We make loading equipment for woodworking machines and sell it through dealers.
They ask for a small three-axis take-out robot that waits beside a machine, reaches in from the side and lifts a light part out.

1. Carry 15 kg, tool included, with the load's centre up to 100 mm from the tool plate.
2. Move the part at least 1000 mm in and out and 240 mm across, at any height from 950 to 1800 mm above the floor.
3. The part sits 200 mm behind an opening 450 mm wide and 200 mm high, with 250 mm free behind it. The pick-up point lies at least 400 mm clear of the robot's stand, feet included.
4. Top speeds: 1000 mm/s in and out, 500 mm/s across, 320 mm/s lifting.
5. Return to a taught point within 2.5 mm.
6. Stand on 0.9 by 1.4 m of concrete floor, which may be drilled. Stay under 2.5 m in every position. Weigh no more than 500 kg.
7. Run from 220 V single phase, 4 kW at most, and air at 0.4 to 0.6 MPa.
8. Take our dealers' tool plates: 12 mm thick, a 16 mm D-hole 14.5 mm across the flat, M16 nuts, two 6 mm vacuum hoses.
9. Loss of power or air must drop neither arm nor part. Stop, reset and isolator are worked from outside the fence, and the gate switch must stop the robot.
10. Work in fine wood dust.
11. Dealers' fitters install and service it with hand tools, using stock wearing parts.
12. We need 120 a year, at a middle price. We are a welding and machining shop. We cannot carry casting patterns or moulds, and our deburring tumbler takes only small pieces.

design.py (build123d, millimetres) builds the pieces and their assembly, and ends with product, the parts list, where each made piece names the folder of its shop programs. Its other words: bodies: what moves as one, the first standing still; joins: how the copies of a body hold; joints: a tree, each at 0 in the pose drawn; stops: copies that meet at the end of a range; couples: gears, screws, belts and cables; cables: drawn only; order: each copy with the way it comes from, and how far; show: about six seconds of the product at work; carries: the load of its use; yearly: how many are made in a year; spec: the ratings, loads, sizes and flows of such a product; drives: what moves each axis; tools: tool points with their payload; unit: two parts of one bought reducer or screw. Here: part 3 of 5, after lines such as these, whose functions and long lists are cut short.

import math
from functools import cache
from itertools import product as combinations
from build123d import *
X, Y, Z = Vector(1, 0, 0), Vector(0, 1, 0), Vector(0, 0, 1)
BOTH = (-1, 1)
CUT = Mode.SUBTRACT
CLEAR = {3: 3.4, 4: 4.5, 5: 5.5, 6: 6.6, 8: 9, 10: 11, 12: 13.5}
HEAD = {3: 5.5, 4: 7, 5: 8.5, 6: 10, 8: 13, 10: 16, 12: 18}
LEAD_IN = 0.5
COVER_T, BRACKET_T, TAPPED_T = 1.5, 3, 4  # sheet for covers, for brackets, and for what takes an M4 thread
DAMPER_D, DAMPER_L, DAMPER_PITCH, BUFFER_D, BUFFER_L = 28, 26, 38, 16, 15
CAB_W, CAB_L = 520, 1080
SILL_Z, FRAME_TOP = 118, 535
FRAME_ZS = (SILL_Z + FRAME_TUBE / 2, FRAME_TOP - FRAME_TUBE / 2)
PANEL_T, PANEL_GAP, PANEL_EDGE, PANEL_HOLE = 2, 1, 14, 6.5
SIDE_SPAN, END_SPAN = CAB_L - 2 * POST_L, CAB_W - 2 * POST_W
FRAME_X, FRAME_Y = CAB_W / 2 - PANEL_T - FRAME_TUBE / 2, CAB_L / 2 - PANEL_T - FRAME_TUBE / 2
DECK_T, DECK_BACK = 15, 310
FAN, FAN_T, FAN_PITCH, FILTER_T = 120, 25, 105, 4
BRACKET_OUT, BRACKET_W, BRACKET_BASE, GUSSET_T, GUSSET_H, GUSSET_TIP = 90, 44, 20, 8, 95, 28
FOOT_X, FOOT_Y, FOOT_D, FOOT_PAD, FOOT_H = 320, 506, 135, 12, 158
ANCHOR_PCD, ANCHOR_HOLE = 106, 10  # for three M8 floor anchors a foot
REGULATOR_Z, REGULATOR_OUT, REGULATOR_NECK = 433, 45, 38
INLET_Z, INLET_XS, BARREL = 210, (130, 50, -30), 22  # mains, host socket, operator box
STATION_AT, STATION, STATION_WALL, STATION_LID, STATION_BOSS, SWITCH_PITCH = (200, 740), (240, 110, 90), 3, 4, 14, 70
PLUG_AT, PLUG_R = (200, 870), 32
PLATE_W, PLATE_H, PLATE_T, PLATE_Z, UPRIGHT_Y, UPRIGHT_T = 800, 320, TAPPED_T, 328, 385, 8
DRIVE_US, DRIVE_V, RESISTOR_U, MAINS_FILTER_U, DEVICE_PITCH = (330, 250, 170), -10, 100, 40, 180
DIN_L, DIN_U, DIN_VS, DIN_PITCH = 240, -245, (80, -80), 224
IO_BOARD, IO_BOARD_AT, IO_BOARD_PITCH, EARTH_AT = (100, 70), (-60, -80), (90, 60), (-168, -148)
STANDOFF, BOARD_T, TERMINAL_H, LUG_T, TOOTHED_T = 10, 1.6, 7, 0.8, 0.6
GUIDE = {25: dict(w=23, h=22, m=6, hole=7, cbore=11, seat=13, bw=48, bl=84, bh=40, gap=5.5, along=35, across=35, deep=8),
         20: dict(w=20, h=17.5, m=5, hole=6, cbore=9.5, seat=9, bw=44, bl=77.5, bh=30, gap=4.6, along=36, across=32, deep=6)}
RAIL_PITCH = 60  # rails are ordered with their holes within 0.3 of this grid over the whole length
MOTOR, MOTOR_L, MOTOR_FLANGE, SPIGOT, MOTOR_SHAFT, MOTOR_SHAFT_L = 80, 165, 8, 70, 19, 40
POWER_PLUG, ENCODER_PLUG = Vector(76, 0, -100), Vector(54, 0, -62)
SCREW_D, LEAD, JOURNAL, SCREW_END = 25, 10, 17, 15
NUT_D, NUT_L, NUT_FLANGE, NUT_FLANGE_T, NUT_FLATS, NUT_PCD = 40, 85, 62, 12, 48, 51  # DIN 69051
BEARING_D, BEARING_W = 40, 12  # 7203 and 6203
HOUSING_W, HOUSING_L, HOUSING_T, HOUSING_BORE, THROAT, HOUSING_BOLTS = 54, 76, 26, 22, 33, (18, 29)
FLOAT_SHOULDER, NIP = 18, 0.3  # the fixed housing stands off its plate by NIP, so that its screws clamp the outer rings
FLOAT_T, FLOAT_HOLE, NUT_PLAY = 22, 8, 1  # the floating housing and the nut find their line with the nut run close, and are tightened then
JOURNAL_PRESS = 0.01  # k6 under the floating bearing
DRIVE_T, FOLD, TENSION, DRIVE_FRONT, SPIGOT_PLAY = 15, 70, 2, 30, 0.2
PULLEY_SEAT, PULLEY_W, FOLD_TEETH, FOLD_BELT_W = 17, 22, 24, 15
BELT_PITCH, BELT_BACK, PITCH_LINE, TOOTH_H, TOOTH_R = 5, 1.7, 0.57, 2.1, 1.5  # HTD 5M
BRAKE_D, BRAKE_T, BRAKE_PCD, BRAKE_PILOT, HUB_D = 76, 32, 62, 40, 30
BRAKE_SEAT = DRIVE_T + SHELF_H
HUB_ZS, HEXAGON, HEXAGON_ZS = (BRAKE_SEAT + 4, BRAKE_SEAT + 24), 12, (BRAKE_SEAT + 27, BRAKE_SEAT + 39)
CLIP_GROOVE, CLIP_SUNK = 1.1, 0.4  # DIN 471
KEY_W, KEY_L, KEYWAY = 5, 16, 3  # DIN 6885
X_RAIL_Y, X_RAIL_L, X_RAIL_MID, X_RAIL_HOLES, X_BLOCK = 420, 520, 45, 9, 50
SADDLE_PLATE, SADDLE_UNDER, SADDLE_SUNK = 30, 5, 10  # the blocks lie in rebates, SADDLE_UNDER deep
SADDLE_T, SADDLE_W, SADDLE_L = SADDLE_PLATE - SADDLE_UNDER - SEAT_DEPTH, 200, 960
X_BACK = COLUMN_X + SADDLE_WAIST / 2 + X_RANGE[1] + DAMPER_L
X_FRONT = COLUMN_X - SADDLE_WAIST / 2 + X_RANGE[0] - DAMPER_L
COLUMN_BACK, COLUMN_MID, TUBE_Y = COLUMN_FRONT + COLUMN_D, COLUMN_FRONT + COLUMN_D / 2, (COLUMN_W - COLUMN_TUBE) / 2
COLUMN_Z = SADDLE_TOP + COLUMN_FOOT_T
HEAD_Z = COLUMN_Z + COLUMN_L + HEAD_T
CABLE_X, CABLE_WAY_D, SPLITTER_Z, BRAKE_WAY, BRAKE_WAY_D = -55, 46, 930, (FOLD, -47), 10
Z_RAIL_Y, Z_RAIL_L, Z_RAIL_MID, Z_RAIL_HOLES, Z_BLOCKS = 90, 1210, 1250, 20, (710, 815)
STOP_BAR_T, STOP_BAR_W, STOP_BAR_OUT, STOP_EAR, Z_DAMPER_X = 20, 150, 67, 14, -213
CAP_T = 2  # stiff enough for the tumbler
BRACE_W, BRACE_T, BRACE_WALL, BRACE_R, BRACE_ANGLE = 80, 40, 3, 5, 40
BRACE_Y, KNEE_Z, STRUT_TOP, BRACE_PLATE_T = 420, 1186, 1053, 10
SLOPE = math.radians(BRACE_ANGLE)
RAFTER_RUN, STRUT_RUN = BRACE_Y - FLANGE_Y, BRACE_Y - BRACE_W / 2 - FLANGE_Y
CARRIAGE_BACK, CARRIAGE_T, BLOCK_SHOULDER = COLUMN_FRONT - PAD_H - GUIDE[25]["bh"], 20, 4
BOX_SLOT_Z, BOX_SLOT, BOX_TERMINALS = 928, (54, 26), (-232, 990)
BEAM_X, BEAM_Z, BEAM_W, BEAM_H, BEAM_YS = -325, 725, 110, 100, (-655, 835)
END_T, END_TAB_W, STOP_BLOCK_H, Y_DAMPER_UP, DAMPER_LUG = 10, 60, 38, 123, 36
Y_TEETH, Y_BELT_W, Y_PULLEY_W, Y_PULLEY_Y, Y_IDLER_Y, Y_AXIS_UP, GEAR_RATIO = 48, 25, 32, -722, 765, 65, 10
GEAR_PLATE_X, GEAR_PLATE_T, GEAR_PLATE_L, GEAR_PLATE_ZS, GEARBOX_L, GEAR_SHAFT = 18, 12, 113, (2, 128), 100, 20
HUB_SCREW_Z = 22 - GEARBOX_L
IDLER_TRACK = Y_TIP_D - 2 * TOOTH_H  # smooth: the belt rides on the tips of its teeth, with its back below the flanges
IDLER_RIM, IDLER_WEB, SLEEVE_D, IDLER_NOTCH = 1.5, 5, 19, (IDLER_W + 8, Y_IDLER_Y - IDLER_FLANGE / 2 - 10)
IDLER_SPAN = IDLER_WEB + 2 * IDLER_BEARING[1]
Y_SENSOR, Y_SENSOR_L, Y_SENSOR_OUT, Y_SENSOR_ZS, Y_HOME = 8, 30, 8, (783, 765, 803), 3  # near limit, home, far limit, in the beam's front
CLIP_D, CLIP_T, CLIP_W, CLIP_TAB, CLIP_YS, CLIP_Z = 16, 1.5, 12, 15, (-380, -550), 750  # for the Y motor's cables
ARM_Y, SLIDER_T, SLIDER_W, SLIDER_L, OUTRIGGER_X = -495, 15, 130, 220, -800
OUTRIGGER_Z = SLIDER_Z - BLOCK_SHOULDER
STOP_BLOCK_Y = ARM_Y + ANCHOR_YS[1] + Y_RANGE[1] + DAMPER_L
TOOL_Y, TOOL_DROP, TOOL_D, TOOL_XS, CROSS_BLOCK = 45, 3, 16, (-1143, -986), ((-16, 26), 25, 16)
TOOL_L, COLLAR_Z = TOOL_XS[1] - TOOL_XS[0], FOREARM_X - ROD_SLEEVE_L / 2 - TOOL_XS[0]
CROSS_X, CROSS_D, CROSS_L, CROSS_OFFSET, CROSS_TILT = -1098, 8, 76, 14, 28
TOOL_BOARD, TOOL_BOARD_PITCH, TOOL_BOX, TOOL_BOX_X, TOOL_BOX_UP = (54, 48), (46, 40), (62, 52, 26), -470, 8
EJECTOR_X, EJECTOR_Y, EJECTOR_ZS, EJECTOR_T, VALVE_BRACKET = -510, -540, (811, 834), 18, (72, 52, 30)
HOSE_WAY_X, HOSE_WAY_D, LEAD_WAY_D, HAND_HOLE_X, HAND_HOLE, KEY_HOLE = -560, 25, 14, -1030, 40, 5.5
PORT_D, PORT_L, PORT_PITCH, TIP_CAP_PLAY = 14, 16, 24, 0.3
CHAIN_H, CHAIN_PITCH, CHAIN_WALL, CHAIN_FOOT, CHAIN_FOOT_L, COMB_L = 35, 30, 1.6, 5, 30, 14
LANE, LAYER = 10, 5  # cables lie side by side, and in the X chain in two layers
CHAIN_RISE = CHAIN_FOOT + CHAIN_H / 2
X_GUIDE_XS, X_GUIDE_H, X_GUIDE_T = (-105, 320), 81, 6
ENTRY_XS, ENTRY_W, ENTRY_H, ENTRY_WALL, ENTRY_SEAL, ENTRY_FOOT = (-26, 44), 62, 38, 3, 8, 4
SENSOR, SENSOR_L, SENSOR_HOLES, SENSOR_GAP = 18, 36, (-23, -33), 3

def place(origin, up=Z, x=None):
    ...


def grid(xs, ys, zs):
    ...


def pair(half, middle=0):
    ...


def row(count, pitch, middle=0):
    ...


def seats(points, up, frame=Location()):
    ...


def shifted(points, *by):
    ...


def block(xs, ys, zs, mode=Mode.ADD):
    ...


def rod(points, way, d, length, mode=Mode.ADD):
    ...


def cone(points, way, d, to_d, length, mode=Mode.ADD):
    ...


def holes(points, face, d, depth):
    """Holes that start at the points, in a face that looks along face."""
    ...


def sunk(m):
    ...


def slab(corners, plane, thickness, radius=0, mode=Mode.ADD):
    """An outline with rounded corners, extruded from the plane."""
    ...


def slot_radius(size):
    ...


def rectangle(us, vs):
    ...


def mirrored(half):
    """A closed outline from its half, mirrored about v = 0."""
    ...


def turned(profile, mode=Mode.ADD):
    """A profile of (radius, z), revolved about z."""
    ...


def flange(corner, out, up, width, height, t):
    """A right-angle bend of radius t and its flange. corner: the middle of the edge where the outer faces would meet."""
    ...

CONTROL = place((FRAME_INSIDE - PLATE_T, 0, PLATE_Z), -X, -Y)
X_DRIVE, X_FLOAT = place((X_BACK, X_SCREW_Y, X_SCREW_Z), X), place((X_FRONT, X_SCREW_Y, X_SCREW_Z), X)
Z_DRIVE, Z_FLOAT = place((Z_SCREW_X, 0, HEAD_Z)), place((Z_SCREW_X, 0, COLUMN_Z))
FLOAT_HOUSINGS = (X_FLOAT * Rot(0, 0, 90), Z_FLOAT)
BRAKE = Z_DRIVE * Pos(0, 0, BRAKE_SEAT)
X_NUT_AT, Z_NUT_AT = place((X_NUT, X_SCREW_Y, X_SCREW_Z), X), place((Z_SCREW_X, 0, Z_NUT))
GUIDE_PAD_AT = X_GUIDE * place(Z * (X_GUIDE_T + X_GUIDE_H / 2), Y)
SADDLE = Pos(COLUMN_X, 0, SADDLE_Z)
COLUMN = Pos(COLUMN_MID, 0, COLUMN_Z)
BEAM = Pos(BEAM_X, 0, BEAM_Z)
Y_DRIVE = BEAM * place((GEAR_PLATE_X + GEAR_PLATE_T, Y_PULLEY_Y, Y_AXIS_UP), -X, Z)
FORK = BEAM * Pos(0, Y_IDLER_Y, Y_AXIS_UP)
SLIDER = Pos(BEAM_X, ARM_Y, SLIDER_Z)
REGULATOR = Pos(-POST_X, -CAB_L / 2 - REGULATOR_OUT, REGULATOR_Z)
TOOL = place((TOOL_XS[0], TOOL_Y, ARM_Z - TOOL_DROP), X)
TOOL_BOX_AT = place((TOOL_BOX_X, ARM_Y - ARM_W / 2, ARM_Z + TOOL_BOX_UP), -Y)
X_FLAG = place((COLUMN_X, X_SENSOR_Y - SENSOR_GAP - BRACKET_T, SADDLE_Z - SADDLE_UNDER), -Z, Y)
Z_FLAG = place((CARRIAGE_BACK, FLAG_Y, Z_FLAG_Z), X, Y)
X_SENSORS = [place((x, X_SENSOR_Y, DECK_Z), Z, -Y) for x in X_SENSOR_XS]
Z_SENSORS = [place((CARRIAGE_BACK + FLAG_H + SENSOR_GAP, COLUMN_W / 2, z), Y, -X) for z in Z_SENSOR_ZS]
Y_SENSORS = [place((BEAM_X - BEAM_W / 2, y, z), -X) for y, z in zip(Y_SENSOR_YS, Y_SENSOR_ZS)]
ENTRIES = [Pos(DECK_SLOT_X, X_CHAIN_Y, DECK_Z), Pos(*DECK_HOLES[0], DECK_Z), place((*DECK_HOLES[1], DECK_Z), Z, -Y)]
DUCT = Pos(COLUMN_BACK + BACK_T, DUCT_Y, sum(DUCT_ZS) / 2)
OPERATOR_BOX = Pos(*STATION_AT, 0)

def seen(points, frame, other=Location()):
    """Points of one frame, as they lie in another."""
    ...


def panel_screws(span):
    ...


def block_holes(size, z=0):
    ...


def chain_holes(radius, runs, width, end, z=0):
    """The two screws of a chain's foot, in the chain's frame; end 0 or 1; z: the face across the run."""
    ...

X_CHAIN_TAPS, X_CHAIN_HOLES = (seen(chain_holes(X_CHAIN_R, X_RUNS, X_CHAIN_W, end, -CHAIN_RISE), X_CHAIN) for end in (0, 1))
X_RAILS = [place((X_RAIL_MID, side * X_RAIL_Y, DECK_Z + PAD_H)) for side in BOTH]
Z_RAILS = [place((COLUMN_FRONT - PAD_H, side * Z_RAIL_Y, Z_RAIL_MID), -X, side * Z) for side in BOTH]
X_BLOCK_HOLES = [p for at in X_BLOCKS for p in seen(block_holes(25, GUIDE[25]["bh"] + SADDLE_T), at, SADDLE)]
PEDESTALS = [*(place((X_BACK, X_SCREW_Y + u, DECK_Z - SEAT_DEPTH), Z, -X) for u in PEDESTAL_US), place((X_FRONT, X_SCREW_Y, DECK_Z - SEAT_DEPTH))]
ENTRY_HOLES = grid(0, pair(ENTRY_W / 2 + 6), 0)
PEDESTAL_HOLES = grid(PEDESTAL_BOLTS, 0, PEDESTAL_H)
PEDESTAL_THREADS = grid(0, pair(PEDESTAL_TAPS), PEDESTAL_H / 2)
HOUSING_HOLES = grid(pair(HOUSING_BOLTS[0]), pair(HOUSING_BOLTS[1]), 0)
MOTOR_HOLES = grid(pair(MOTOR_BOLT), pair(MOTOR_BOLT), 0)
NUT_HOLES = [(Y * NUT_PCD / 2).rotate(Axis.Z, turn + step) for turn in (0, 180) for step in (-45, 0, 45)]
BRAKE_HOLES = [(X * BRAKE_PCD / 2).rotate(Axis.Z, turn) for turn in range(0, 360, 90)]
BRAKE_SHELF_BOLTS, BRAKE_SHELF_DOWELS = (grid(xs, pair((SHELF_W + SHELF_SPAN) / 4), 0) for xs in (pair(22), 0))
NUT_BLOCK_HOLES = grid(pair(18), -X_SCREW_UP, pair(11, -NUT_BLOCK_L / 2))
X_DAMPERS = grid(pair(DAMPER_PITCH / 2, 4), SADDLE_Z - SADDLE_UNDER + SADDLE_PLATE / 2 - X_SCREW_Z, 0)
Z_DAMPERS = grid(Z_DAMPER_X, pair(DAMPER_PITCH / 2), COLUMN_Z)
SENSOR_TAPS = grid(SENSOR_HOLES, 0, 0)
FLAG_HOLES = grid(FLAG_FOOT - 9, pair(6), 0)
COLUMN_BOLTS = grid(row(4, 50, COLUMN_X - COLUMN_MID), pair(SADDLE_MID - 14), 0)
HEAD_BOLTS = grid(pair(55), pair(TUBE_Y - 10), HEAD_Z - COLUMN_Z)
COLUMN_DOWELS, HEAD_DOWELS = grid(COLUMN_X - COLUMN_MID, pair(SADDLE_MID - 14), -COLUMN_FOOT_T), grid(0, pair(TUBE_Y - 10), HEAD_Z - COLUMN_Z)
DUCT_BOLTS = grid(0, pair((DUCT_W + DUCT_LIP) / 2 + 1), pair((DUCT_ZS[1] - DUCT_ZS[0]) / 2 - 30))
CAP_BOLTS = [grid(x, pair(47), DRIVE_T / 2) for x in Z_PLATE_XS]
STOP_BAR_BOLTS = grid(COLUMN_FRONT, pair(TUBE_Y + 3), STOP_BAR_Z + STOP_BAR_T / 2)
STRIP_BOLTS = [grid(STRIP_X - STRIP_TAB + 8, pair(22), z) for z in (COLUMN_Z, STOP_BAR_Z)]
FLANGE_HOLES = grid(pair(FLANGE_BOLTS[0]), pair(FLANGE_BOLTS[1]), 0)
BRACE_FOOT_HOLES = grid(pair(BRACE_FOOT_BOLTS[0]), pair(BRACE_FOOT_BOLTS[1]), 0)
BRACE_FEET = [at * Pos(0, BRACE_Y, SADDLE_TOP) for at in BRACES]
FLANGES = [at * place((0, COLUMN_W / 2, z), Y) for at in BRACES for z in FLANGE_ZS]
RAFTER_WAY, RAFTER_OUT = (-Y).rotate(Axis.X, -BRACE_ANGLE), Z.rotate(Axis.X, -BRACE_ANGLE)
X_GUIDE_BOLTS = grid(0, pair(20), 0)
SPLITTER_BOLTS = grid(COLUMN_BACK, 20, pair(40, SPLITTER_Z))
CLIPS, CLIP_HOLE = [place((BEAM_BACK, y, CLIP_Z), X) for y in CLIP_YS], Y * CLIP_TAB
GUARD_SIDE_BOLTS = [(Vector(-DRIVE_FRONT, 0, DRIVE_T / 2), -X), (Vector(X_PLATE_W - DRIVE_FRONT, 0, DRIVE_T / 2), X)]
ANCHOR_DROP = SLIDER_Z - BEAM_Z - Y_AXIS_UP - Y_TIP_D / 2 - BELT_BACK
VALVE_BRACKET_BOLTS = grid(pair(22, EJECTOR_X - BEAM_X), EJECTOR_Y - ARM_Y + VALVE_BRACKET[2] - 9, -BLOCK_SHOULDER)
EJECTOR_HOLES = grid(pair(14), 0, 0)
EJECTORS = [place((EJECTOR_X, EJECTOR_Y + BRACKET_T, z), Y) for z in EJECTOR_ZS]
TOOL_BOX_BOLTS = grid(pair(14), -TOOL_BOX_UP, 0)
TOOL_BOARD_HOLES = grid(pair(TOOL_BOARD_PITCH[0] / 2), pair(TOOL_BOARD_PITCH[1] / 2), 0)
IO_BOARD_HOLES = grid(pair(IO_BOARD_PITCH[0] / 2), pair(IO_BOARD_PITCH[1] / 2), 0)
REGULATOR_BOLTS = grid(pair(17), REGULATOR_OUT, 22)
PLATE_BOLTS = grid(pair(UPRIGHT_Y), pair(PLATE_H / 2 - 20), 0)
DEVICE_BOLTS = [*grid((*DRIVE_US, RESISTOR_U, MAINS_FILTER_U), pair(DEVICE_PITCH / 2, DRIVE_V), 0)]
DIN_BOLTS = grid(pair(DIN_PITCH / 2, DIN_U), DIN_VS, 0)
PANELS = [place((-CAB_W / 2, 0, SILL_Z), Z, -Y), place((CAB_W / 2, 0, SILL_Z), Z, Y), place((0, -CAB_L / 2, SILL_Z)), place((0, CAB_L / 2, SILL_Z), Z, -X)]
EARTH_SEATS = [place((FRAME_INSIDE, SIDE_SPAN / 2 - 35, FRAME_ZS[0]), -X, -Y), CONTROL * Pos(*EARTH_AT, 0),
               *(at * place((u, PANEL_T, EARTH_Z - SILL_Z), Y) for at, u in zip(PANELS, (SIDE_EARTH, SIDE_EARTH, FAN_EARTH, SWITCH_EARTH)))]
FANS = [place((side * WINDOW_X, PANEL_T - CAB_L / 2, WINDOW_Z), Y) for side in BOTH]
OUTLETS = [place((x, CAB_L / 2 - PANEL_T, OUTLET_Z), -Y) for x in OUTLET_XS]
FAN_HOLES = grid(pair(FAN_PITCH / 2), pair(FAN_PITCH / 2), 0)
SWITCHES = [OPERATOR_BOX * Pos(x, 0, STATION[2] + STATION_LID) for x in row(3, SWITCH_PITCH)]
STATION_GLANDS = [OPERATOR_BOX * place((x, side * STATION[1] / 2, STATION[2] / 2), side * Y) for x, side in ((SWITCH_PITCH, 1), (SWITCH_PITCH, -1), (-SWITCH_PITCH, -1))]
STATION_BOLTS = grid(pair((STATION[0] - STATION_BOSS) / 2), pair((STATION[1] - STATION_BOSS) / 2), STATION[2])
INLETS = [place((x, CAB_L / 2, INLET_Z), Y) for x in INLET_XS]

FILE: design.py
def make_cross_clamp():
    ends, width, height = CROSS_BLOCK
    with BuildPart() as clamp:
        block(ends, pair(width / 2), pair(height / 2))
        holes(grid(0, 0, height / 2), Z, TOOL_D + 0.2, height)
        holes(grid(CROSS_OFFSET, width / 2, 0), Y, CROSS_D + 0.2, width)
        holes(grid(ends[0], 0, 0), -X, 5, -ends[0])
        holes(grid(ends[1], 0, 0), X, 5, ends[1] - CROSS_OFFSET)
    return clamp.part


def make_cross_rod():
    with BuildPart() as cross_rod:
        Cylinder(CROSS_D / 2, CROSS_L)
        chamfer(cross_rod.edges().filter_by(GeomType.CIRCLE), 1)
    return cross_rod.part


def make_board_box():
    t, (width, height, depth) = COVER_T, TOOL_BOX
    with BuildPart() as box:
        block(pair(width / 2 - 2 * t), pair(height / 2), (0, t))
        for side in BOTH:
            flange(X * side * width / 2, side * X, Z, height, depth, t)
        holes(TOOL_BOX_BOLTS, -Z, CLEAR[3], t)
        holes(TOOL_BOARD_HOLES, -Z, 4.2, t)
        holes(grid(0, -TOOL_BOX_UP, 0), -Z, LEAD_WAY_D, t)  # cable way
    return box.part


def make_valve_bracket():
    t, (width, height, foot) = BRACKET_T, VALVE_BRACKET
    origin = Pos(EJECTOR_X, EJECTOR_Y, OUTRIGGER_Z)
    with BuildPart() as bracket:
        block(pair(width / 2), (0, t), (-height, -2 * t))
        flange(Vector(), Z, Y, width, foot, t)
        holes(seen(VALVE_BRACKET_BOLTS, SLIDER, origin), Z, CLEAR[5], t)
        holes([p for at in EJECTORS for p in seen(EJECTOR_HOLES, at, origin)], Y, CLEAR[3], t)
    return bracket.part


# ---------------------------------------------------------------- Bought units

def anchor_holes():
    with PolarLocations(ANCHOR_PCD / 2, 3, 20):
        Cylinder(ANCHOR_HOLE / 2, 60, mode=CUT)


def make_levelling_foot():  # bolt-down type, with a rigid stem
    with BuildPart() as foot:
        turned([(0, FOOT_PAD), (FOOT_D / 2, FOOT_PAD), (FOOT_D / 2, 20), (FOOT_D / 2 - 4, 23), (38, 25), (12, 46), (12, 50), (8, 50), (8, FOOT_H - 1), (7, FOOT_H), (0, FOOT_H)])
        anchor_holes()
    return foot.part


def make_foot_pad():
    with BuildPart() as pad:
        rod([Vector()], Z, FOOT_D - 3, FOOT_PAD)
        chamfer(pad.edges().sort_by(Axis.Z)[0], 2)
        anchor_holes()
    return pad.part


def rail_profile(size, play=0):
    half, high = GUIDE[size]["w"] / 2 + play, GUIDE[size]["h"] + play
    side = [(0, half), (0.3 * high, half), (0.42 * high, half - 3), (0.6 * high, half - 3), (0.72 * high, half), (high - 2, half), (high, half - 2)]
    return [(y, z) for z, y in mirrored(side)]


@cache
def make_guide_rail(size, length, count):
    guide = GUIDE[size]
    with BuildPart() as rail:
        slab(rail_profile(size), Plane.YZ.offset(-length / 2), length)
        mouths = grid(row(count, RAIL_PITCH), 0, guide["h"])
        holes(mouths, Z, guide["hole"], guide["h"])
        holes(mouths, Z, guide["cbore"], guide["h"] - guide["seat"])
    return rail.part

@cache
def make_guide_block(size):
    guide, cap = GUIDE[size], 13
    with BuildPart() as runner:
        block(pair(guide["bl"] / 2 - cap), pair(guide["bw"] / 2), (guide["gap"], guide["bh"]))
        block(pair(guide["bl"] / 2), pair(guide["bw"] / 2 - 0.5), (guide["gap"], guide["bh"] - 1))  # end caps with wipers
        rod(grid(guide["bl"] / 2, 0, guide["bh"] - 6), X, 6, 8)  # grease nipple
        slab(rail_profile(size, 0.05), Plane.YZ.offset(-guide["bl"]), 2 * guide["bl"], mode=CUT)
        holes(block_holes(size, guide["bh"]), Z, guide["m"], guide["deep"])
    return runner.part


def key_size(d):
    """Width of the DIN 6885 key, and the radius of its top."""
    return (5, d / 2 + 2) if d < 17 else (6, d / 2 + 2.5)


def key(d, zs):
    block(pair(key_size(d)[0] / 2), (0, key_size(d)[1]), zs)


def keyed_bore(d, zs):
    rod([Z * zs[0]], Z, d, zs[1] - zs[0], CUT)
    block(pair(key_size(d)[0] / 2), (0, key_size(d)[1] + 0.3), zs, CUT)


@cache
def make_servo_motor():
    half, cap = MOTOR / 2, 40
    with BuildPart() as motor:
        slab(rectangle(pair(half), pair(half)), Plane.XY.offset(-MOTOR_FLANGE), MOTOR_FLANGE, 5)
        for face, length, corner in ((-MOTOR_FLANGE, MOTOR_L - cap - MOTOR_FLANGE, 17), (cap - MOTOR_L, cap, 19)):
            side = half - (corner - 17) * 1.5
            with BuildSketch(Plane.XY.offset(face)) as section:
                Rectangle(2 * side, 2 * side)
                with Locations(*grid(pair(half), pair(half), 0)):
                    RectangleRounded(2 * corner, 2 * corner, 9, mode=CUT)
            extrude(amount=-length)
        chamfer(motor.faces().sort_by(Axis.Z)[0].edges(), 2)
        rod([Vector()], Z, SPIGOT, 3)
        holes(MOTOR_HOLES, Z, CLEAR[6], MOTOR_FLANGE)
        holes([Z * 3], Z, MOTOR_SHAFT + 0.1, 33)
        block((30, half + 5), pair(21), (-160, -72))  # socket housing
        rod(grid(half, 0, POWER_PLUG.Z - 30), X, 42, 44)
        cone(grid(half + 44, 0, POWER_PLUG.Z - 30), X, 42, 32, 6)
        rod([POWER_PLUG], -Z, 24, 30)
        rod(grid(half, 0, ENCODER_PLUG.Z - 24), X, 24, 23)
        rod([ENCODER_PLUG], -Z, 16, 24)
    return motor.part


@cache
def make_motor_shaft():
    with BuildPart() as shaft:
        turned([(0, -30), (MOTOR_SHAFT / 2, -30), (MOTOR_SHAFT / 2, MOTOR_SHAFT_L - 1), (MOTOR_SHAFT / 2 - 1, MOTOR_SHAFT_L), (0, MOTOR_SHAFT_L)])
        key(MOTOR_SHAFT, (PULLEY_SEAT, MOTOR_SHAFT_L - 2))
    return shaft.part


def make_gearbox():  # 70 spigot and four M6 on a circle of 90, at both ends
    with BuildPart() as gearbox:
        slab(rectangle(pair(MOTOR / 2), pair(MOTOR / 2)), Plane.XY.offset(-50), 50, 3)
        rod([Z * -50], -Z, 74, 23)
        slab(rectangle(pair(MOTOR / 2 + 2), pair(MOTOR / 2 + 2)), Plane.XY.offset(-GEARBOX_L), 27, 5)
        rod([Vector()], Z, SPIGOT, 3)
        holes([Z * -GEARBOX_L], -Z, SPIGOT, 4)
        holes([Z * -GEARBOX_L], -Z, 34, GEARBOX_L / 2)
        holes([Z * 3], Z, 25.1, GEARBOX_L)
        holes(MOTOR_HOLES, Z, 6, 14)
        holes(shifted(MOTOR_HOLES, 0, 0, -GEARBOX_L), -Z, 6, 14)
        rod([Z * HUB_SCREW_Z], Y, 7, MOTOR, CUT)  # for the key to the hub's screw
    return gearbox.part


def make_gearbox_input():
    with BuildPart() as hub:
        rod([Z * (5 - GEARBOX_L)], Z, 33.9, GEARBOX_L / 2 - 5)
        keyed_bore(MOTOR_SHAFT, (-GEARBOX_L, MOTOR_SHAFT_L + 2 - GEARBOX_L))
        rod([Z * HUB_SCREW_Z], Y, 4, MOTOR, CUT)
    return hub.part


Y_PULLEY_SEAT = GEAR_PLATE_X + GEAR_PLATE_T - Y_PULLEY_W / 2


def make_gearbox_output():
    with BuildPart() as shaft:
        rod([Z * Y_PULLEY_SEAT], -Z, 25, Y_PULLEY_SEAT + GEARBOX_L / 2 - 0.5)
        rod([Z * Y_PULLEY_SEAT], Z, GEAR_SHAFT, Y_PULLEY_W)
        key(GEAR_SHAFT, (Y_PULLEY_SEAT + 2, Y_PULLEY_SEAT + Y_PULLEY_W - 2))
    return shaft.part


def tip_radius(teeth):
    return teeth * BELT_PITCH / math.pi / 2 - PITCH_LINE


@cache
def make_pulley(teeth, width, shaft):
    tip = tip_radius(teeth)
    with BuildPart() as pulley:
        with BuildSketch():
            Circle(tip)
            with PolarLocations(tip - 0.6, teeth):
                Circle(1.6, mode=CUT)
        extrude(amount=width)
        rod(grid(0, 0, (0, width - 1.5)), Z, 2 * tip + 5, 1.5)
        keyed_bore(shaft, (0, width))
        rod([Z * width / 2], Y, 4, tip + 1, CUT)
    return pulley.part


@cache
def make_belt(teeth, centres, width):
    """The belt's back, as it lies on the tips of the pulleys."""
    with BuildPart() as belt:
        with BuildSketch():
            with Locations((centres / 2, 0)):
                SlotCenterToCenter(centres, 2 * (tip_radius(teeth) + BELT_BACK))
                SlotCenterToCenter(centres, 2 * tip_radius(teeth), mode=CUT)
        extrude(amount=width / 2, both=True)
    return belt.part


def make_y_belt():
    """With the teeth that ride on the idler's track."""
    centres = Y_IDLER_Y - Y_PULLEY_Y
    back = make_belt(Y_TEETH, centres, Y_BELT_W)
    with BuildPart() as belt:
        add(back)
        with BuildSketch():
            with Locations((centres, 0)):
                with PolarLocations(IDLER_TRACK / 2 + TOOTH_R, Y_TEETH // 2 + 1, -90, 180, endpoint=True):
                    Circle(TOOTH_R)
        extrude(amount=Y_BELT_W / 2, both=True)
    return belt.part


def make_ball_screw(span, braked):
    """Ends machined for the bearings."""
    r, journal, end, top, low = SCREW_D / 2, JOURNAL / 2, SCREW_END / 2, -HOUSING_BORE, FLOAT_SHOULDER - span
    clip, tip, press = low - BEARING_W, HEXAGON_ZS[0] if braked else PULLEY_SEAT + PULLEY_W, journal + JOURNAL_PRESS / 2
    track = [p for z in range(low + LEAD, top - LEAD + 1, LEAD) for p in ((r, z + 2.5), (r - 1.8, z), (r, z - 2.5))[::-1]]

    def groove(radius, z):
        return [(radius, z), (radius - CLIP_SUNK, z), (radius - CLIP_SUNK, z + CLIP_GROOVE), (radius, z + CLIP_GROOVE)]

    with BuildPart() as screw:
        turned([(0, clip - 4), (journal - LEAD_IN, clip - 4), (journal, clip - 4 + LEAD_IN), *groove(journal, clip - CLIP_GROOVE)[:3], (press, clip), (press, low), (r - 1, low), (r, low + 1),
                *track, (r, top - 1), (r - 1, top), (journal, top), (journal, PULLEY_SEAT), (end, PULLEY_SEAT),
                *[*groove(end, HUB_ZS[0] - CLIP_GROOVE), *groove(end, HUB_ZS[1])] * braked, (end, tip - LEAD_IN), (end - LEAD_IN, tip), (0, tip)])
        if braked:  # without power, a spanner winds Z against the brake with about 5 N m; the brake holds when it is let go
            with BuildSketch(Plane.XY.offset(tip)):
                RegularPolygon(HEXAGON / 2, 6, major_radius=False)
            extrude(amount=HEXAGON_ZS[1] - tip)
        with Locations(*key_seats(braked)):
            add(make_key(), mode=CUT)
    return screw.part


def key_seats(braked):
    return [place((0, SCREW_END / 2 - KEYWAY, z), Y, Z) for z in (PULLEY_SEAT + PULLEY_W / 2, sum(HUB_ZS) / 2)[:1 + braked]]


@cache
def make_key():
    with BuildPart() as feather:
        with BuildSketch():
            SlotOverall(KEY_L, KEY_W)
        extrude(amount=KEY_W)
    return feather.part


@cache
def make_ball_nut():
    with BuildPart() as nut:
        with BuildSketch():
            Circle(NUT_FLANGE / 2)
            Rectangle(NUT_FLATS, NUT_FLANGE, mode=Mode.INTERSECT)
        extrude(amount=NUT_FLANGE_T)
        rod([Vector()], -Z, NUT_D - 0.04, NUT_L - NUT_FLANGE_T)
        holes([Z * NUT_FLANGE_T], Z, SCREW_D + 0.1, NUT_L)
        holes(NUT_HOLES, -Z, CLEAR[6], NUT_FLANGE_T)
    return nut.part


@cache
def make_bearing_ring(d, outside, width, inner):
    split_d = d + 0.32 * (outside - d)
    with BuildPart() as ring:
        rod([Vector()], Z, split_d if inner else outside, width)
        holes([Vector()], -Z, d if inner else split_d + 0.5, width)
    return ring.part


@cache
def make_locknut():
    with BuildPart() as nut:
        rod([Vector()], Z, 23, 1)
        with BuildSketch(Plane.XY.offset(1)):
            Circle(14)
            Rectangle(24, 24, mode=Mode.INTERSECT)
        extrude(amount=12)
        holes([Vector()], -Z, JOURNAL, 13)
    return nut.part


@cache
def make_circlip(shaft):
    lugs = -shaft / 2 - 1.5
    with BuildPart() as clip:
        with BuildSketch():
            with Locations((0.5, 0)):
                Circle(shaft / 2 + 1.7)
            with Locations((lugs, 0)):
                RectangleRounded(4.5, 8, 1.5)
            Circle(shaft / 2 - CLIP_SUNK, mode=CUT)
            with Locations((lugs, 0)):
                Rectangle(10, 1.5, mode=CUT)
        extrude(amount=-1)
    return clip.part


def make_brake():
    with BuildPart() as brake:
        rod([Vector()], Z, BRAKE_D, BRAKE_T)
        rod([Vector()], -Z, BRAKE_PILOT - 0.02, 3)
        holes([Z * BRAKE_T], Z, HUB_D + 0.5, BRAKE_T + 3)
        holes(BRAKE_HOLES, -Z, CLEAR[4], BRAKE_T)
    return brake.part


def make_brake_hub():  # between two circlips; its spline is left out
    zs = [z - BRAKE_SEAT for z in HUB_ZS]
    with BuildPart() as hub:
        rod([Z * zs[0]], Z, HUB_D, zs[1] - zs[0])
        keyed_bore(SCREW_END, zs)
    return hub.part


@cache
def make_buffer():
    with BuildPart() as buffer:
        turned([(0, -10), (3, -10), (3, 0), (BUFFER_D / 2, 0), (BUFFER_D / 2, BUFFER_L - 2), (BUFFER_D / 2 - 2, BUFFER_L), (0, BUFFER_L)])
    return buffer.part


@cache
def make_damper():
    r = DAMPER_D / 2
    with BuildPart() as damper:
        turned([(0, -10), (3, -10), (3, 0), (r, 0), (r, DAMPER_L / 2), (r - 2, DAMPER_L), (r - 7, DAMPER_L), (r - 7, 6), (0, 6)])
    return damper.part


@cache
def make_y_sensor():
    with BuildPart() as sensor:
        rod([Z * Y_SENSOR_OUT], -Z, Y_SENSOR, Y_SENSOR_L)
        chamfer(sensor.edges().filter_by(GeomType.CIRCLE), 0.4)
    return sensor.part


@cache
def make_sensor():
    with BuildPart() as sensor:
        block((-SENSOR_L, 0), pair(SENSOR / 2), (0, SENSOR))
        chamfer(sensor.edges().filter_by(Axis.X), 1)
        holes(SENSOR_TAPS, -Z, CLEAR[3], SENSOR)
    return sensor.part


def make_cable_chain(radius, runs, width, first_foot, parted, end, comb=LAYER):
    """Links round a bend at the origin: those before pin parted (end 0), or after it (end 1), with their foot.
    The foot of run 0 lies on its outer (-1) or inner (1) side; that of run 1 lies inside. Each end bracket has a comb, to which the cables are tied."""
    lengths = [run - CHAIN_FOOT_L / 3 for run in runs]
    length = sum(lengths) + math.pi * radius
    count = round(length / CHAIN_PITCH)

    def pin(s):
        if s < lengths[0]:
            return Vector(s - lengths[0], -radius)
        if s > length - lengths[1]:
            return Vector(length - lengths[1] - s, radius)
        return Vector(0, -radius).rotate(Axis.Z, math.degrees((s - lengths[0]) / radius))

    pins = [pin(length * k / count) for k in range(count + 1)]
    links = [Location((a + b) / 2, math.degrees(math.atan2((b - a).Y, (b - a).X))) for a, b in zip(pins, pins[1:])]
    own, side = range(parted, count) if end else range(parted), -1 if end else first_foot
    with BuildPart() as chain:
        for layer in (0, 1):
            with BuildSketch(Plane.XY.offset(width / 2 - CHAIN_WALL * (layer + 1)), Plane.XY.offset(CHAIN_WALL * layer - width / 2)):
                with Locations(*(links[k] for k in own if k % 2 == layer)):
                    RectangleRounded(length / count + 18, CHAIN_H, 11)
                with Locations(*pins[1:-1]):
                    Circle(4 - layer, mode=CUT)
            extrude(amount=CHAIN_WALL)
        with BuildSketch(Plane.XY.offset(CHAIN_WALL - width / 2)):
            with Locations(*(links[k] for k in own if 0 < k < count - 1)), Locations((0, CHAIN_H / 2 - 1), (0, 1 - CHAIN_H / 2)):
                Rectangle(18, 2)
        extrude(amount=width - 2 * CHAIN_WALL)
        run = BOTH[end] * radius
        block((-runs[end], CHAIN_FOOT_L - runs[end]), (run + side * (CHAIN_H / 2 - 1), run + side * CHAIN_RISE), pair(width / 2))
        holes(chain_holes(radius, runs, width, end, side * CHAIN_RISE), side * Y, CLEAR[4], CHAIN_FOOT + 1)
        mouth = -runs[end] - COMB_L
        block((mouth, -runs[end] - 2), pair(1, run - side * comb), pair(width / 2))
        for z in row(int(width // LANE) - 2, LANE):
            block((mouth, mouth + COMB_L / 2), pair(1, run - side * comb), pair(1.5, z), CUT)
        for z in pair(width / 2 - CHAIN_WALL):
            block((mouth, -lengths[end]), pair(CHAIN_H / 2, run), pair(CHAIN_WALL, z))
    return chain.part


def make_regulator():
    with BuildPart() as body:
        slab(rectangle(pair(25), pair(24)), Plane.XY.offset(-46), 46, 6)
        rod([Vector()], Z, REGULATOR_NECK, 14)
        rod([Z * 14], Z, 30, 5)
        for side in BOTH:  # G1/4 push-in fittings for 8 mm hose
            rod(grid(side * 25, 0, -20), side * X, 18, 8)
            rod(grid(side * 33, 0, -20), side * X, 14, 12)
        rod(grid(0, -24, -20), -Y, 16, 8)
        turned([(19, -46), (22, -46), (22, -118), (14, -132), (6, -132), (6, -128), (12, -128), (19, -116)])  # bowl guard
        with BuildSketch(Plane.XY.offset(-62), Plane.XY.offset(-91)):
            with PolarLocations(21, 4, 50):
                Rectangle(10, 10)
        extrude(amount=-23, mode=CUT)
    return body.part


def make_regulator_bowl():
    with BuildPart() as bowl:
        turned([(0, -46), (19, -46), (19, -116), (12, -128), (6, -128), (6, -146), (3.5, -146), (3.5, -157), (0, -157)])
    return bowl.part


def make_regulator_knob():
    with BuildPart() as knob:
        rod([Z * 19], Z, 36, 48)
        fillet(knob.edges().sort_by(Axis.Z)[-1], 3)
        with BuildSketch(Plane.XY.offset(30)):
            with PolarLocations(18.5, 16):
                Circle(1.5)
        extrude(amount=40, mode=CUT)
    return knob.part


def make_regulator_gauge():
    with BuildPart() as gauge:
        rod(grid(0, -32, -20), -Y, 42, 24)
        holes(grid(0, -56, -20), -Y, 37, 2)
        rod(grid(0, -54, -20), -Y, 5, 1)
        block(pair(0.8), (-55, -54), (-20, -5))  # hand
    return gauge.part


def ring_nut(thread, outside, height):
    with BuildPart() as nut:
        with BuildSketch():
            RegularPolygon(outside / 2, 12)
            Circle(thread / 2, mode=CUT)
        extrude(amount=height)
    return nut.part


@cache
def make_fan():
    with BuildPart() as fan:
        slab(rectangle(pair(FAN / 2), pair(FAN / 2)), Plane.XY, FAN_T, 6)
        holes([Vector()], -Z, FAN - 5, FAN_T)
        holes(FAN_HOLES, -Z, CLEAR[4], FAN_T)
        rod([Z * 2], Z, 42, FAN_T - 2)
        with BuildSketch(Plane.XY.offset(FAN_T)):
            with PolarLocations(38, 4, 45):
                Rectangle(42, 5)
        extrude(amount=-3)
        with Locations(*(Rot(0, 0, k * 360 / 7) * Pos(36, 0, 11) * Rot(35, 0, 0) for k in range(7))):
            Box(36, 26, 1.5)
    return fan.part


@cache
def make_fan_filter():
    with BuildPart() as mesh:
        slab(rectangle(pair(FAN / 2), pair(FAN / 2)), Plane.XY, FILTER_T, 6)
        holes(FAN_HOLES, -Z, CLEAR[4], FILTER_T)
        with BuildSketch():
            with GridLocations(1, 6, 1, 14):
                Rectangle(88, 2)
        extrude(amount=FILTER_T, mode=CUT)
    return mesh.part


def plate_device(width, height, depth):
    """A case on a foot that two screws hold to the control plate."""
    block(pair(width / 2), pair(DEVICE_PITCH / 2 + 8), (0, 2))
    block(pair(width / 2), pair(height / 2), (2, depth))
    holes(grid(0, pair(DEVICE_PITCH / 2), 0), -Z, CLEAR[4], 2)


DRIVE_DEPTH, DRIVE_PLUGS = 190, dict(mains=(-13, 50), brake_resistor=(-13, 5), motor=(-13, -40), earth=(-13, -72), control=(14, 25), torque_off=(14, 62), encoder=(14, -45))


@cache
def make_servo_drive():
    with BuildPart() as drive:
        plate_device(60, 164, DRIVE_DEPTH - 15)
        for y in range(-70, 80, 14):  # heat sink
            block((-30, -20), (y - 4, y + 4), (10, 110), CUT)
        for name, (x, y) in DRIVE_PLUGS.items():
            block(pair(8, x), pair({"earth": 5, "control": 22, "torque_off": 7, "encoder": 10}.get(name, 18), y), (DRIVE_DEPTH - 15, DRIVE_DEPTH))
    return drive.part


def make_braking_resistor():
    with BuildPart() as resistor:
        plate_device(40, 150, 22)
    return resistor.part


def make_mains_filter():
    with BuildPart() as mains_filter:
        plate_device(50, 120, 45)
        for side in BOTH:
            block(pair(18), (side * 60, side * 74), (12, 32))
    return mains_filter.part


@cache
def make_din_rail():  # EN 60715, 35 x 7.5
    with BuildPart() as rail:
        slab([(y, z) for z, y in mirrored([(0, 13.5), (6.5, 13.5), (6.5, 17.5), (7.5, 17.5), (7.5, 12.5), (1, 12.5)])], Plane.YZ.offset(-DIN_L / 2), DIN_L)
        holes(grid(pair(DIN_PITCH / 2), 0, 0), -Z, CLEAR[4], 1)
    return rail.part


# Devices on the DIN rails: width, height, depth, place along the rail, rail
DIN_DEVICES = {"Breaker": (36, 85, 75, (85,), 1), "Contactor": (45, 78, 86, (40, -9), 1), "Safety relay": (22.5, 100, 115, (-47,), 1),
               "Power supply": (40, 110, 113, (-82,), 1), "PLC": (150, 90, 83, (-30,), 0), "Terminal row": (52, 56, 48, (77,), 0)}


@cache
def make_din_device(name):
    width, height, depth = DIN_DEVICES[name][:3]
    with BuildPart() as device:
        block(pair(width / 2), pair(height / 2), (7.5, depth * 0.7))
        block(pair(width / 2), pair(height / 2 - 14), (depth * 0.7, depth))
        for side in BOTH:  # clips behind the rail's lips
            slab([(side * y, z) for y, z in ((17.5, 7.5), (17.5, 6.5), (17, 6.5), (17.5, 3.5), (19, 3.5), (19, 7.5))][::side], Plane.YZ.offset(-width / 2 + 2), width - 4)
        holes(grid(row(int(width // 11), 10), pair(height / 2 - 7), depth * 0.7), Z, 5, 3)  # terminal screws
    return device.part


@cache
def make_panel_head(head, neck, height, hollow=0):
    """Head of a device for a 22 mm panel hole."""
    with BuildPart() as knob:
        turned([(0, -14), (BARREL / 2, -14), (BARREL / 2, 0), (15, 0), (15, 6), (neck / 2, 6), (neck / 2, height - 12), (head / 2, height - 11), (head / 2, height - 3), (head / 2 - 3, height), (0, height)])
        if hollow:
            holes([Z * height], Z, hollow, height + 14)
    return knob.part


@cache
def make_contact_block(width, depth):
    with BuildPart() as contacts:
        slab(rectangle(pair(width / 2), pair(22)), Plane.XY.offset(-depth), depth, 3)
        holes([Vector()], Z, BARREL, 13)
    return contacts.part


def make_operator_box():
    length, width, height = STATION
    with BuildPart() as box:
        slab(rectangle(pair(length / 2), pair(width / 2)), Plane.XY, height, STATION_BOSS / 2)
        slab(rectangle(pair(length / 2 - STATION_WALL), pair(width / 2 - STATION_WALL)), Plane.XY.offset(STATION_WALL), height, STATION_BOSS / 2 - STATION_WALL, CUT)
        rod(STATION_BOLTS, -Z, STATION_BOSS - 2, height - STATION_WALL)
        holes(STATION_BOLTS, Z, 4, 14)
        for at in STATION_GLANDS:
            holes(seen([Vector()], at, OPERATOR_BOX), Plane(at).z_dir, BARREL + 0.5, STATION_WALL)
    return box.part


def make_operator_lid():
    length, width, height = STATION
    with BuildPart() as lid:
        slab(rectangle(pair(length / 2), pair(width / 2)), Plane.XY.offset(height), STATION_LID, STATION_BOSS / 2)
        holes(STATION_BOLTS, -Z, CLEAR[4], STATION_LID)
        holes([p for at in SWITCHES for p in seen([Vector()], at, OPERATOR_BOX)], Z, BARREL + 0.5, STATION_LID)
    return lid.part


# Cables that leave each hood on the deck: across, above the deck, diameter
LANES = row(4, LANE)
ENTRY_WAYS = [[(y, CHAIN_RISE + layer, d) for layer, sizes in ((-LAYER, (7, 8, 6, 8)), (LAYER, (5, 8, 6, 6))) for y, d in zip(LANES, sizes)],
              [(6, CHAIN_RISE, 8), (-6, CHAIN_RISE, 6)], [(y, SENSOR / 2, 4) for y in row(3, LANE)]]


def make_cable_entry(ways):
    """Sealed hood over a hole in the deck. The cables leave level, along x, each through a split rubber insert that grips it."""
    (back, front), half = ENTRY_XS, ENTRY_W / 2
    with BuildPart() as hood:
        slab(rectangle(ENTRY_XS, pair(half)), Plane.XY, ENTRY_H, 4)
        slab(rectangle(pair(7), pair(half + 12)), Plane.XY, ENTRY_FOOT, 4)
        block((back + ENTRY_WALL, front - ENTRY_SEAL), pair(half - ENTRY_WALL), (0, ENTRY_H - ENTRY_WALL), CUT)
        holes(ENTRY_HOLES, -Z, CLEAR[4], ENTRY_FOOT)
        for y, z, d in ways:
            holes(grid(front, y, z), X, d + 0.1, ENTRY_SEAL)
    return hood.part


def make_mains_plug():  # IEC 60309, 32 A
    with BuildPart() as plug:
        turned([(0, 0), (11, 0), (14, 20), (26, 30), (PLUG_R, 85), (PLUG_R, 95), (28.5, 95), (28.5, 140), (25, 140), (25, 100), (0, 100)])
        with Locations(Z * 100), PolarLocations(12.5, 3):
            Cylinder(3, 36, align=(Align.CENTER, Align.CENTER, Align.MIN))
    return plug.part


@cache
def make_earth_lug():
    with BuildPart() as lug:
        rod([Vector()], Z, 10, LUG_T)
        block(pair(2.5), (0, 9), (0, LUG_T))
        rod(grid(0, 8, 2.5), Y, 5, 8)
        holes([Vector()], -Z, 5.3, LUG_T)
    return lug.part


def make_toothed_washer():
    with BuildPart() as washer:
        with BuildSketch():
            Circle(5)
            Circle(2.65, mode=CUT)
            with PolarLocations(5, 10):
                Rectangle(2, 0.8, mode=CUT)
        extrude(amount=TOOTHED_T)
    return washer.part


def make_grommet(size, wall, blind):
    """For a round hole or a slot, in a wall that lies below z = 0."""
    with BuildPart() as grommet:
        for grow, z, height, mode in ((0, -wall, wall, Mode.ADD), (1.5, 0, 1.2, Mode.ADD), (0.5, -wall - 1, 1, Mode.ADD), (-1.5, -wall - 1, wall + (0 if blind else 3), CUT)):
            with BuildSketch(Plane.XY.offset(z)):
                if isinstance(size, tuple):
                    RectangleRounded(size[0] + 2 * grow, size[1] + 2 * grow, slot_radius(size) + grow)
                else:
                    Circle(size / 2 + grow)
            extrude(amount=height, mode=mode)
    return grommet.part


def make_cable_clip():
    r = CLIP_D / 2 + CLIP_T
    with BuildPart() as clip:
        rod(grid(-CLIP_W / 2, 0, r), X, 2 * r, CLIP_W)
        block(pair(CLIP_W / 2), (0, CLIP_TAB + 6), (0, 2 * CLIP_T))
        holes(grid(CLIP_W / 2, 0, r), X, CLIP_D, CLIP_W)
        holes([CLIP_HOLE], -Z, CLEAR[4], 2 * CLIP_T)
    return clip.part


def make_splitter():
    with BuildPart() as splitter:
        slab(rectangle(pair(15), pair(48)), Plane.XY, 16, 4)
        holes(grid(0, pair(40), 0), -Z, CLEAR[4], 16)
        rod(grid(0, row(3, 20), 16), Z, 10, 14)
    return splitter.part


def make_terminal_strip():
    with BuildPart() as strip:
        block(pair(11), pair(51), (0, 4))
        block(pair(11), pair(38), (4, 26))
        holes(grid(0, pair(45), 0), -Z, CLEAR[4], 4)
        holes(grid(pair(5), row(10, 7.5), 26), Z, 4, 3)
    return strip.part


@cache
def make_ejector():
    half = EJECTOR_T / 2
    with BuildPart() as ejector:
        block((-34, 28), pair(10.5), (0, EJECTOR_T))
        rod(grid(-34, 0, half), -X, 14, 66)  # ribbed silencer
        rod(grid(row(6, 11, -68), 0, half), -X, EJECTOR_T, 7)
        holes(EJECTOR_HOLES, -Z, 3, 10)
    return ejector.part


@cache
def make_vacuum_port():
    with BuildPart() as port:
        rod([Vector()], -Z, PORT_D, PORT_L)
        with BuildSketch():
            RegularPolygon(8.5, 6, major_radius=False)
        extrude(amount=6)
        rod([Z * 6], Z, 12, 8)
        holes([Z * 14], Z, 6, 14 + PORT_L)
    return port.part


NUTS = {4: (7, 3.2), 5: (8, 4.7), 6: (10, 5.2), 8: (13, 6.8), 16: (24, 14.8)}
THIN_NUT = {8: 4, 16: 8}
KEY = {3: 2.5, 4: 3, 5: 4, 6: 5, 8: 6, 10: 8, 12: 10}


@cache
def make_fastener(name):
    """A standard fastener, from its name."""
    standard, size = name.split()
    m, length = [*map(int, size.lstrip("M").split("x")), 0][:2]  # a nut's second number is its fine pitch
    shank = [(0, -length), (m / 2 - 0.5, -length), (m / 2, 0.5 - length)]
    top = {"ISO4762": m, "ISO7380": 0.55 * m, "ISO10642": 0, "ISO4026": 0}.get(standard)
    with BuildPart() as fastener:
        if standard == "ISO4762":
            turned([*shank, (m / 2, 0), (HEAD[m] / 2, 0), (HEAD[m] / 2, 0.9 * m), (HEAD[m] / 2 - 0.1 * m, m), (0, m)])
        elif standard == "ISO7380":
            turned([*shank, (m / 2, 0), (0.95 * m, 0), (0.95 * m, 0.08 * m), (0.86 * m, 0.22 * m), (0.42 * m, top), (0, top)])
        elif standard == "ISO10642":
            turned([*shank, (m / 2, -0.62 * m), (1.12 * m, 0), (0, 0)])
        elif standard == "ISO4026":
            turned([*shank, (m / 2, 0), (0, 0)])
        elif standard in ("ISO4032", "ISO4035", "ISO7040"):
            with BuildSketch():
                RegularPolygon(NUTS[m][0] / 2, 6, major_radius=False)
                Circle(m / 2, mode=CUT)
            extrude(amount=THIN_NUT[m] if standard == "ISO4035" else NUTS[m][1])
            if standard == "ISO7040":
                turned([(m / 2, NUTS[m][1]), (0.78 * m, NUTS[m][1]), (0.67 * m, m + 1), (m / 2, m + 1)])
        elif standard == "ISO7089":
            turned(rectangle((m / 2 + 0.2, m), (0, 1.6)))
        elif standard == "STANDOFF":
            turned(rectangle((m / 2, 2.1), (0, length)))
        else:  # dowels and studs
            turned([(0, 0), (m / 2 - 0.1 * m * (standard == "ISO2338"), 0), (m / 2, 0.1 * m), (m / 2, length - 0.1 * m), (0.4 * m, length), (0, length)])
        if top is not None:
            with BuildSketch(Plane.XY.offset(top)):
                RegularPolygon((KEY[m] if standard == "ISO4762" else m * 0.55) / 2, 6, major_radius=False)
            extrude(amount=-0.45 * m, mode=CUT)
    return fastener.part


# ---------------------------------------------------------------- Places of the pieces that repeat

CORNERS = [(sx, sy) for sx in BOTH for sy in BOTH]
FOLDS, FLOATS = (X_DRIVE, Z_DRIVE), (X_FLOAT, Z_FLOAT)
X_SPAN, Z_SPAN = round(X_BACK - X_FRONT), HEAD_Z - COLUMN_Z
FOOT_BRACKETS = [place((sx * CAB_W / 2, sy * FOOT_Y, SILL_Z), Z, sx * X) for sx, sy in CORNERS]
STRUT = place((0, BRACE_Y - BRACE_W / 2, STRUT_TOP - STRUT_RUN * math.tan(SLOPE)), RAFTER_WAY, RAFTER_OUT)
KEYS = [*(X_DRIVE * at for at in key_seats(False)), *(Z_DRIVE * at for at in key_seats(True))]
SIDE_RAILS = [place((side * FRAME_X, -SIDE_SPAN / 2, z), Y, side * X) for z in FRAME_ZS for side in BOTH]
Y_OUTPUT = Y_DRIVE * Rot(0, 0, -90)
IDLER = FORK * place(Vector(), X)
NEAR_END, FAR_END = (BEAM * Pos(0, y, 0) for y in BEAM_YS)
CLAMP = SLIDER * Pos(0, 0, -ANCHOR_DROP - BELT_BACK)
ARM_FLANGE = SLIDER * Pos(0, 0, SLIDER_T)
IO_BOARD_PLACE = CONTROL * Pos(*IO_BOARD_AT, STANDOFF - PLATE_T)
TOOL_BOARD_PLACE = TOOL_BOX_AT * Pos(0, 0, 2 * STANDOFF)
SPLITTER, TERMINAL_STRIP = place((COLUMN_BACK, SPLITTER_BOLTS[0].Y, SPLITTER_Z), -X, -Y), place((CARRIAGE_BACK, *BOX_TERMINALS), -X, -Y)
SERVO_DRIVES = [CONTROL * Pos(u, DRIVE_V, 0) for u in DRIVE_US]
RESISTOR, MAINS_FILTER = CONTROL * Pos(RESISTOR_U, DRIVE_V, 0), CONTROL * Pos(MAINS_FILTER_U, DRIVE_V, 0)
ON_RAIL = {name: [CONTROL * Pos(DIN_U + u, DIN_VS[1 - sizes[4]], 0) for u in sizes[3]] for name, sizes in DIN_DEVICES.items()}
FIXED_BEARINGS = [at * Pos(0, 0, k * BEARING_W - HOUSING_BORE) for at in FOLDS for k in (0, 1)]
FLOATING_BEARINGS = [at * Pos(0, 0, FLOAT_SHOULDER - BEARING_W) for at in FLOATS]
IDLER_BEARINGS = [IDLER * Pos(0, 0, z) for z in (-IDLER_SPAN / 2, IDLER_WEB / 2)]
DAMPERS = [*seats(X_DAMPERS, Z, X_FLOAT), *seats(X_DAMPERS, -Z, X_DRIVE), *seats(Z_DAMPERS, Z),
           BEAM * place((0, BEAM_YS[0], Y_DAMPER_UP), Y), BEAM * place((0, STOP_BLOCK_Y, Y_DAMPER_UP), -Y)]
ROD_SLEEVE = TOOL * Pos(0, 0, COLLAR_Z)
MAINS_PLUG = place((*PLUG_AT, PLUG_R), -X)
MAINS_GLANDS, CONTROL_GLANDS = (INLETS[0], *STATION_GLANDS[:2]), (INLETS[2], STATION_GLANDS[2])


def on(frames, points, up, lift=0):
    """Seats at the points of each frame, lifted along up by what the fastener clamps."""
    frames = frames if isinstance(frames, (list, tuple)) else [frames]
    return [at for frame in frames for at in seats([p + up * lift for p in points], up, frame)]


def rail_seats(rails, size, count):
    return on(rails, grid(row(count, RAIL_PITCH), 0, 0), Z, GUIDE[size]["seat"])


def over_key(frame, shaft, z):
    return on(frame, [Z * z], Y, key_size(shaft)[1] + 4)


HERE = Location()
BASE, COLUMN_BODY, LIFT, ARM = "cabinet", "column", "lift", "arm"

# Name: standard part, the body or bodies that it is on, seats. Screws and plain nuts of drives and moving links are set with medium thread locker.
FASTENERS = {
    "Foot nut": ("ISO4032 M16", BASE, on(FOOT_BRACKETS, grid(FOOT_X - CAB_W / 2, 0, 0), -Z)),
    "Foot locknut": ("ISO4032 M16", BASE, on(FOOT_BRACKETS, grid(FOOT_X - CAB_W / 2, 0, 0), Z, BRACKET_BASE)),
    "Earth screw": ("ISO4762 M5x8", BASE, on(EARTH_SEATS[0], [Vector()], Z, TOOTHED_T + LUG_T)),
    "Earth stud": ("STUD M5x12", BASE, [*on(EARTH_SEATS[1], [Vector()], Z, -PLATE_T), *on(EARTH_SEATS[2:], [Vector()], Z, -PANEL_T)]),
    "Earth nut": ("ISO4032 M5", BASE, on(EARTH_SEATS[1:], [Vector()], Z, TOOTHED_T + LUG_T)),
    "Panel screw": ("ISO7380 M5x10", BASE, [s for at, span in zip(PANELS, (SIDE_SPAN, SIDE_SPAN, END_SPAN, END_SPAN)) for s in on(at, panel_screws(span), -Y)]),
    "Fan stud": ("STUD M4x35", BASE, on(FANS, FAN_HOLES, Z, -PANEL_T)),
    "Fan nut": ("ISO4032 M4", BASE, on(FANS, FAN_HOLES, Z, FILTER_T + FAN_T)),
    "Outlet stud": ("STUD M4x12", BASE, on(OUTLETS, FAN_HOLES, Z, -PANEL_T)),
    "Outlet nut": ("ISO4032 M4", BASE, on(OUTLETS, FAN_HOLES, Z, FILTER_T)),
    "Regulator screw": ("ISO4762 M5x8", BASE, on(REGULATOR, REGULATOR_BOLTS, -Y, BRACKET_T)),
    "Control plate screw": ("ISO4762 M6x12", BASE, on(CONTROL, PLATE_BOLTS, Z)),
    "Device screw": ("ISO7380 M4x6", BASE, [*on(CONTROL, DEVICE_BOLTS, Z, 2), *on(CONTROL, DIN_BOLTS, Z, 1)]),
    "IO board standoff": ("STANDOFF M3x10", BASE, on(IO_BOARD_PLACE, IO_BOARD_HOLES, Z, -STANDOFF)),
    "IO board screw": ("ISO7380 M3x6", BASE, on(IO_BOARD_PLACE, IO_BOARD_HOLES, Z, BOARD_T)),
    "Lid screw": ("ISO7380 M4x16", BASE, on(OPERATOR_BOX, STATION_BOLTS, Z, STATION_LID)),
    "Entry screw": ("ISO4762 M4x10", BASE, on(ENTRIES, ENTRY_HOLES, Z, ENTRY_FOOT)),
    "X rail screw": ("ISO4762 M6x20", BASE, rail_seats(X_RAILS, 25, X_RAIL_HOLES)),

    "Pedestal screw": ("ISO4762 M10x45", BASE, on(PEDESTALS, PEDESTAL_HOLES, Z, -sunk(10))),
    "X plate screw": ("ISO4762 M8x30", BASE, on(PEDESTALS, PEDESTAL_THREADS, -X, DRIVE_T)),
    "Floating washer": ("ISO7089 M6", (BASE, COLUMN_BODY), on(FLOAT_HOUSINGS, HOUSING_HOLES, Z, FLOAT_T)),
    "X floating screw": ("ISO4762 M6x35", BASE, on(FLOAT_HOUSINGS[0], HOUSING_HOLES, Z, FLOAT_T + 1.6)),
    "Belt guard screw": ("ISO7380 M4x6", BASE, [s for p, face in GUARD_SIDE_BOLTS for s in on(X_DRIVE, [p], face, COVER_T)]),
    "X chain deck screw": ("ISO4762 M4x25", BASE, on(HERE, X_CHAIN_TAPS, -Z, DECK_T)),
    "X chain nut": ("ISO4032 M4", BASE, on(HERE, X_CHAIN_TAPS, Z, CHAIN_FOOT + 1)),
    "Housing screw": ("ISO4762 M6x30", (BASE, COLUMN_BODY), on(FOLDS, HOUSING_HOLES, Z, DRIVE_T)),
    "Motor screw": ("ISO4762 M6x35", (BASE, COLUMN_BODY), on(FOLDS, shifted(MOTOR_HOLES, FOLD, 0, 0), -Z, MOTOR_FLANGE)),
    "Motor washer": ("ISO7089 M6", (BASE, COLUMN_BODY), on(FOLDS, shifted(MOTOR_HOLES, FOLD, 0, 0), Z, DRIVE_T)),
    "Motor nut": ("ISO7040 M6", (BASE, COLUMN_BODY), on(FOLDS, shifted(MOTOR_HOLES, FOLD, 0, 0), Z, DRIVE_T + 1.6)),
    "Pulley set screw": ("ISO4026 M4x4", ("X screw", "X rotor", "Z screw", "Z rotor", "Y pulley"), [
        *(s for at in FOLDS for u, shaft in ((0, SCREW_END), (FOLD, MOTOR_SHAFT)) for s in over_key(at * Pos(u, 0, PULLEY_SEAT), shaft, PULLEY_W / 2)),
        *over_key(Y_OUTPUT, GEAR_SHAFT, Y_PULLEY_SEAT + Y_PULLEY_W / 2)]),
    "Hub set screw": ("ISO4026 M4x4", "Y rotor", over_key(Y_DRIVE, MOTOR_SHAFT, HUB_SCREW_Z)),
    "Sensor screw": ("ISO4762 M3x25", (BASE, COLUMN_BODY), on([*X_SENSORS, *Z_SENSORS], SENSOR_TAPS, Z, SENSOR)),
    "Y sensor nut": ("ISO4035 M8x1", LIFT, Y_SENSORS),
    "Flag screw": ("ISO4762 M4x8", (COLUMN_BODY, LIFT), on((X_FLAG, Z_FLAG), FLAG_HOLES, Z, BRACKET_T)),
    "Ball nut screw": ("ISO4762 M6x25", (COLUMN_BODY, LIFT), on((X_NUT_AT, Z_NUT_AT), NUT_HOLES, Z, NUT_FLANGE_T)),
    "Saddle screw": ("ISO4762 M6x20", COLUMN_BODY, on(SADDLE, X_BLOCK_HOLES, Z, -SADDLE_SUNK)),
    "Nut block screw": ("ISO4762 M8x30", COLUMN_BODY, on(X_NUT_AT, NUT_BLOCK_HOLES, -Y, SADDLE_T + SADDLE_UNDER - sunk(8))),
    "Column dowel": ("ISO2338 8x20", COLUMN_BODY, on(COLUMN, COLUMN_DOWELS, Z, -10)),
    "Head dowel": ("ISO2338 8x20", COLUMN_BODY, on(COLUMN, HEAD_DOWELS, Z, -10)),
    "Column screw": ("ISO4762 M12x35", COLUMN_BODY, on(COLUMN, COLUMN_BOLTS, Z)),
    "Z rail screw": ("ISO4762 M6x20", COLUMN_BODY, rail_seats(Z_RAILS, 25, Z_RAIL_HOLES)),
    "Head screw": ("ISO4762 M8x25", COLUMN_BODY, on(COLUMN, HEAD_BOLTS, Z, DRIVE_T)),
    "Z floating screw": ("ISO4762 M6x35", COLUMN_BODY, on(Z_FLOAT, HOUSING_HOLES, Z, FLOAT_T + 1.6)),
    "Brake shelf dowel": ("ISO2338 6x20", COLUMN_BODY, on(Z_DRIVE, BRAKE_SHELF_DOWELS, Z, DRIVE_T - 10)),
    "Brake shelf screw": ("ISO4762 M6x50", COLUMN_BODY, on(Z_DRIVE, BRAKE_SHELF_BOLTS, Z, BRAKE_SEAT)),
    "Brake screw": ("ISO4762 M4x40", COLUMN_BODY, on(BRAKE, BRAKE_HOLES, Z, BRAKE_T)),
    "Duct screw": ("ISO7380 M4x6", COLUMN_BODY, on(DUCT, DUCT_BOLTS, X, COVER_T)),
    "Splitter screw": ("ISO4762 M4x20", COLUMN_BODY, on(HERE, SPLITTER_BOLTS, -X, 16)),
    "Stop bar screw": ("ISO4762 M6x20", COLUMN_BODY, on(HERE, STOP_BAR_BOLTS, -X, STOP_EAR)),
    "Strip screw": ("ISO7380 M4x8", COLUMN_BODY, [s for side, bolts in zip(BOTH, STRIP_BOLTS) for s in on(HERE, bolts, -side * Z, COVER_T)]),
    "Cap screw": ("ISO7380 M4x8", COLUMN_BODY, [s for side, bolts in zip(BOTH, CAP_BOLTS) for s in on(Z_DRIVE, bolts, side * X, CAP_T)]),
    "Brace foot screw": ("ISO4762 M10x25", COLUMN_BODY, on(BRACE_FEET, BRACE_FOOT_HOLES, Z, BRACE_PLATE_T)),
    "Brace washer": ("ISO7089 M6", COLUMN_BODY, on(FLANGES, FLANGE_HOLES, Z, BRACE_PLATE_T)),
    "Brace screw": ("ISO4762 M6x20", COLUMN_BODY, on(FLANGES, FLANGE_HOLES, Z, BRACE_PLATE_T + 1.6)),
    "X guide screw": ("ISO7380 M6x12", COLUMN_BODY, on(GUIDE_PAD_AT, X_GUIDE_BOLTS, Z, X_GUIDE_T)),
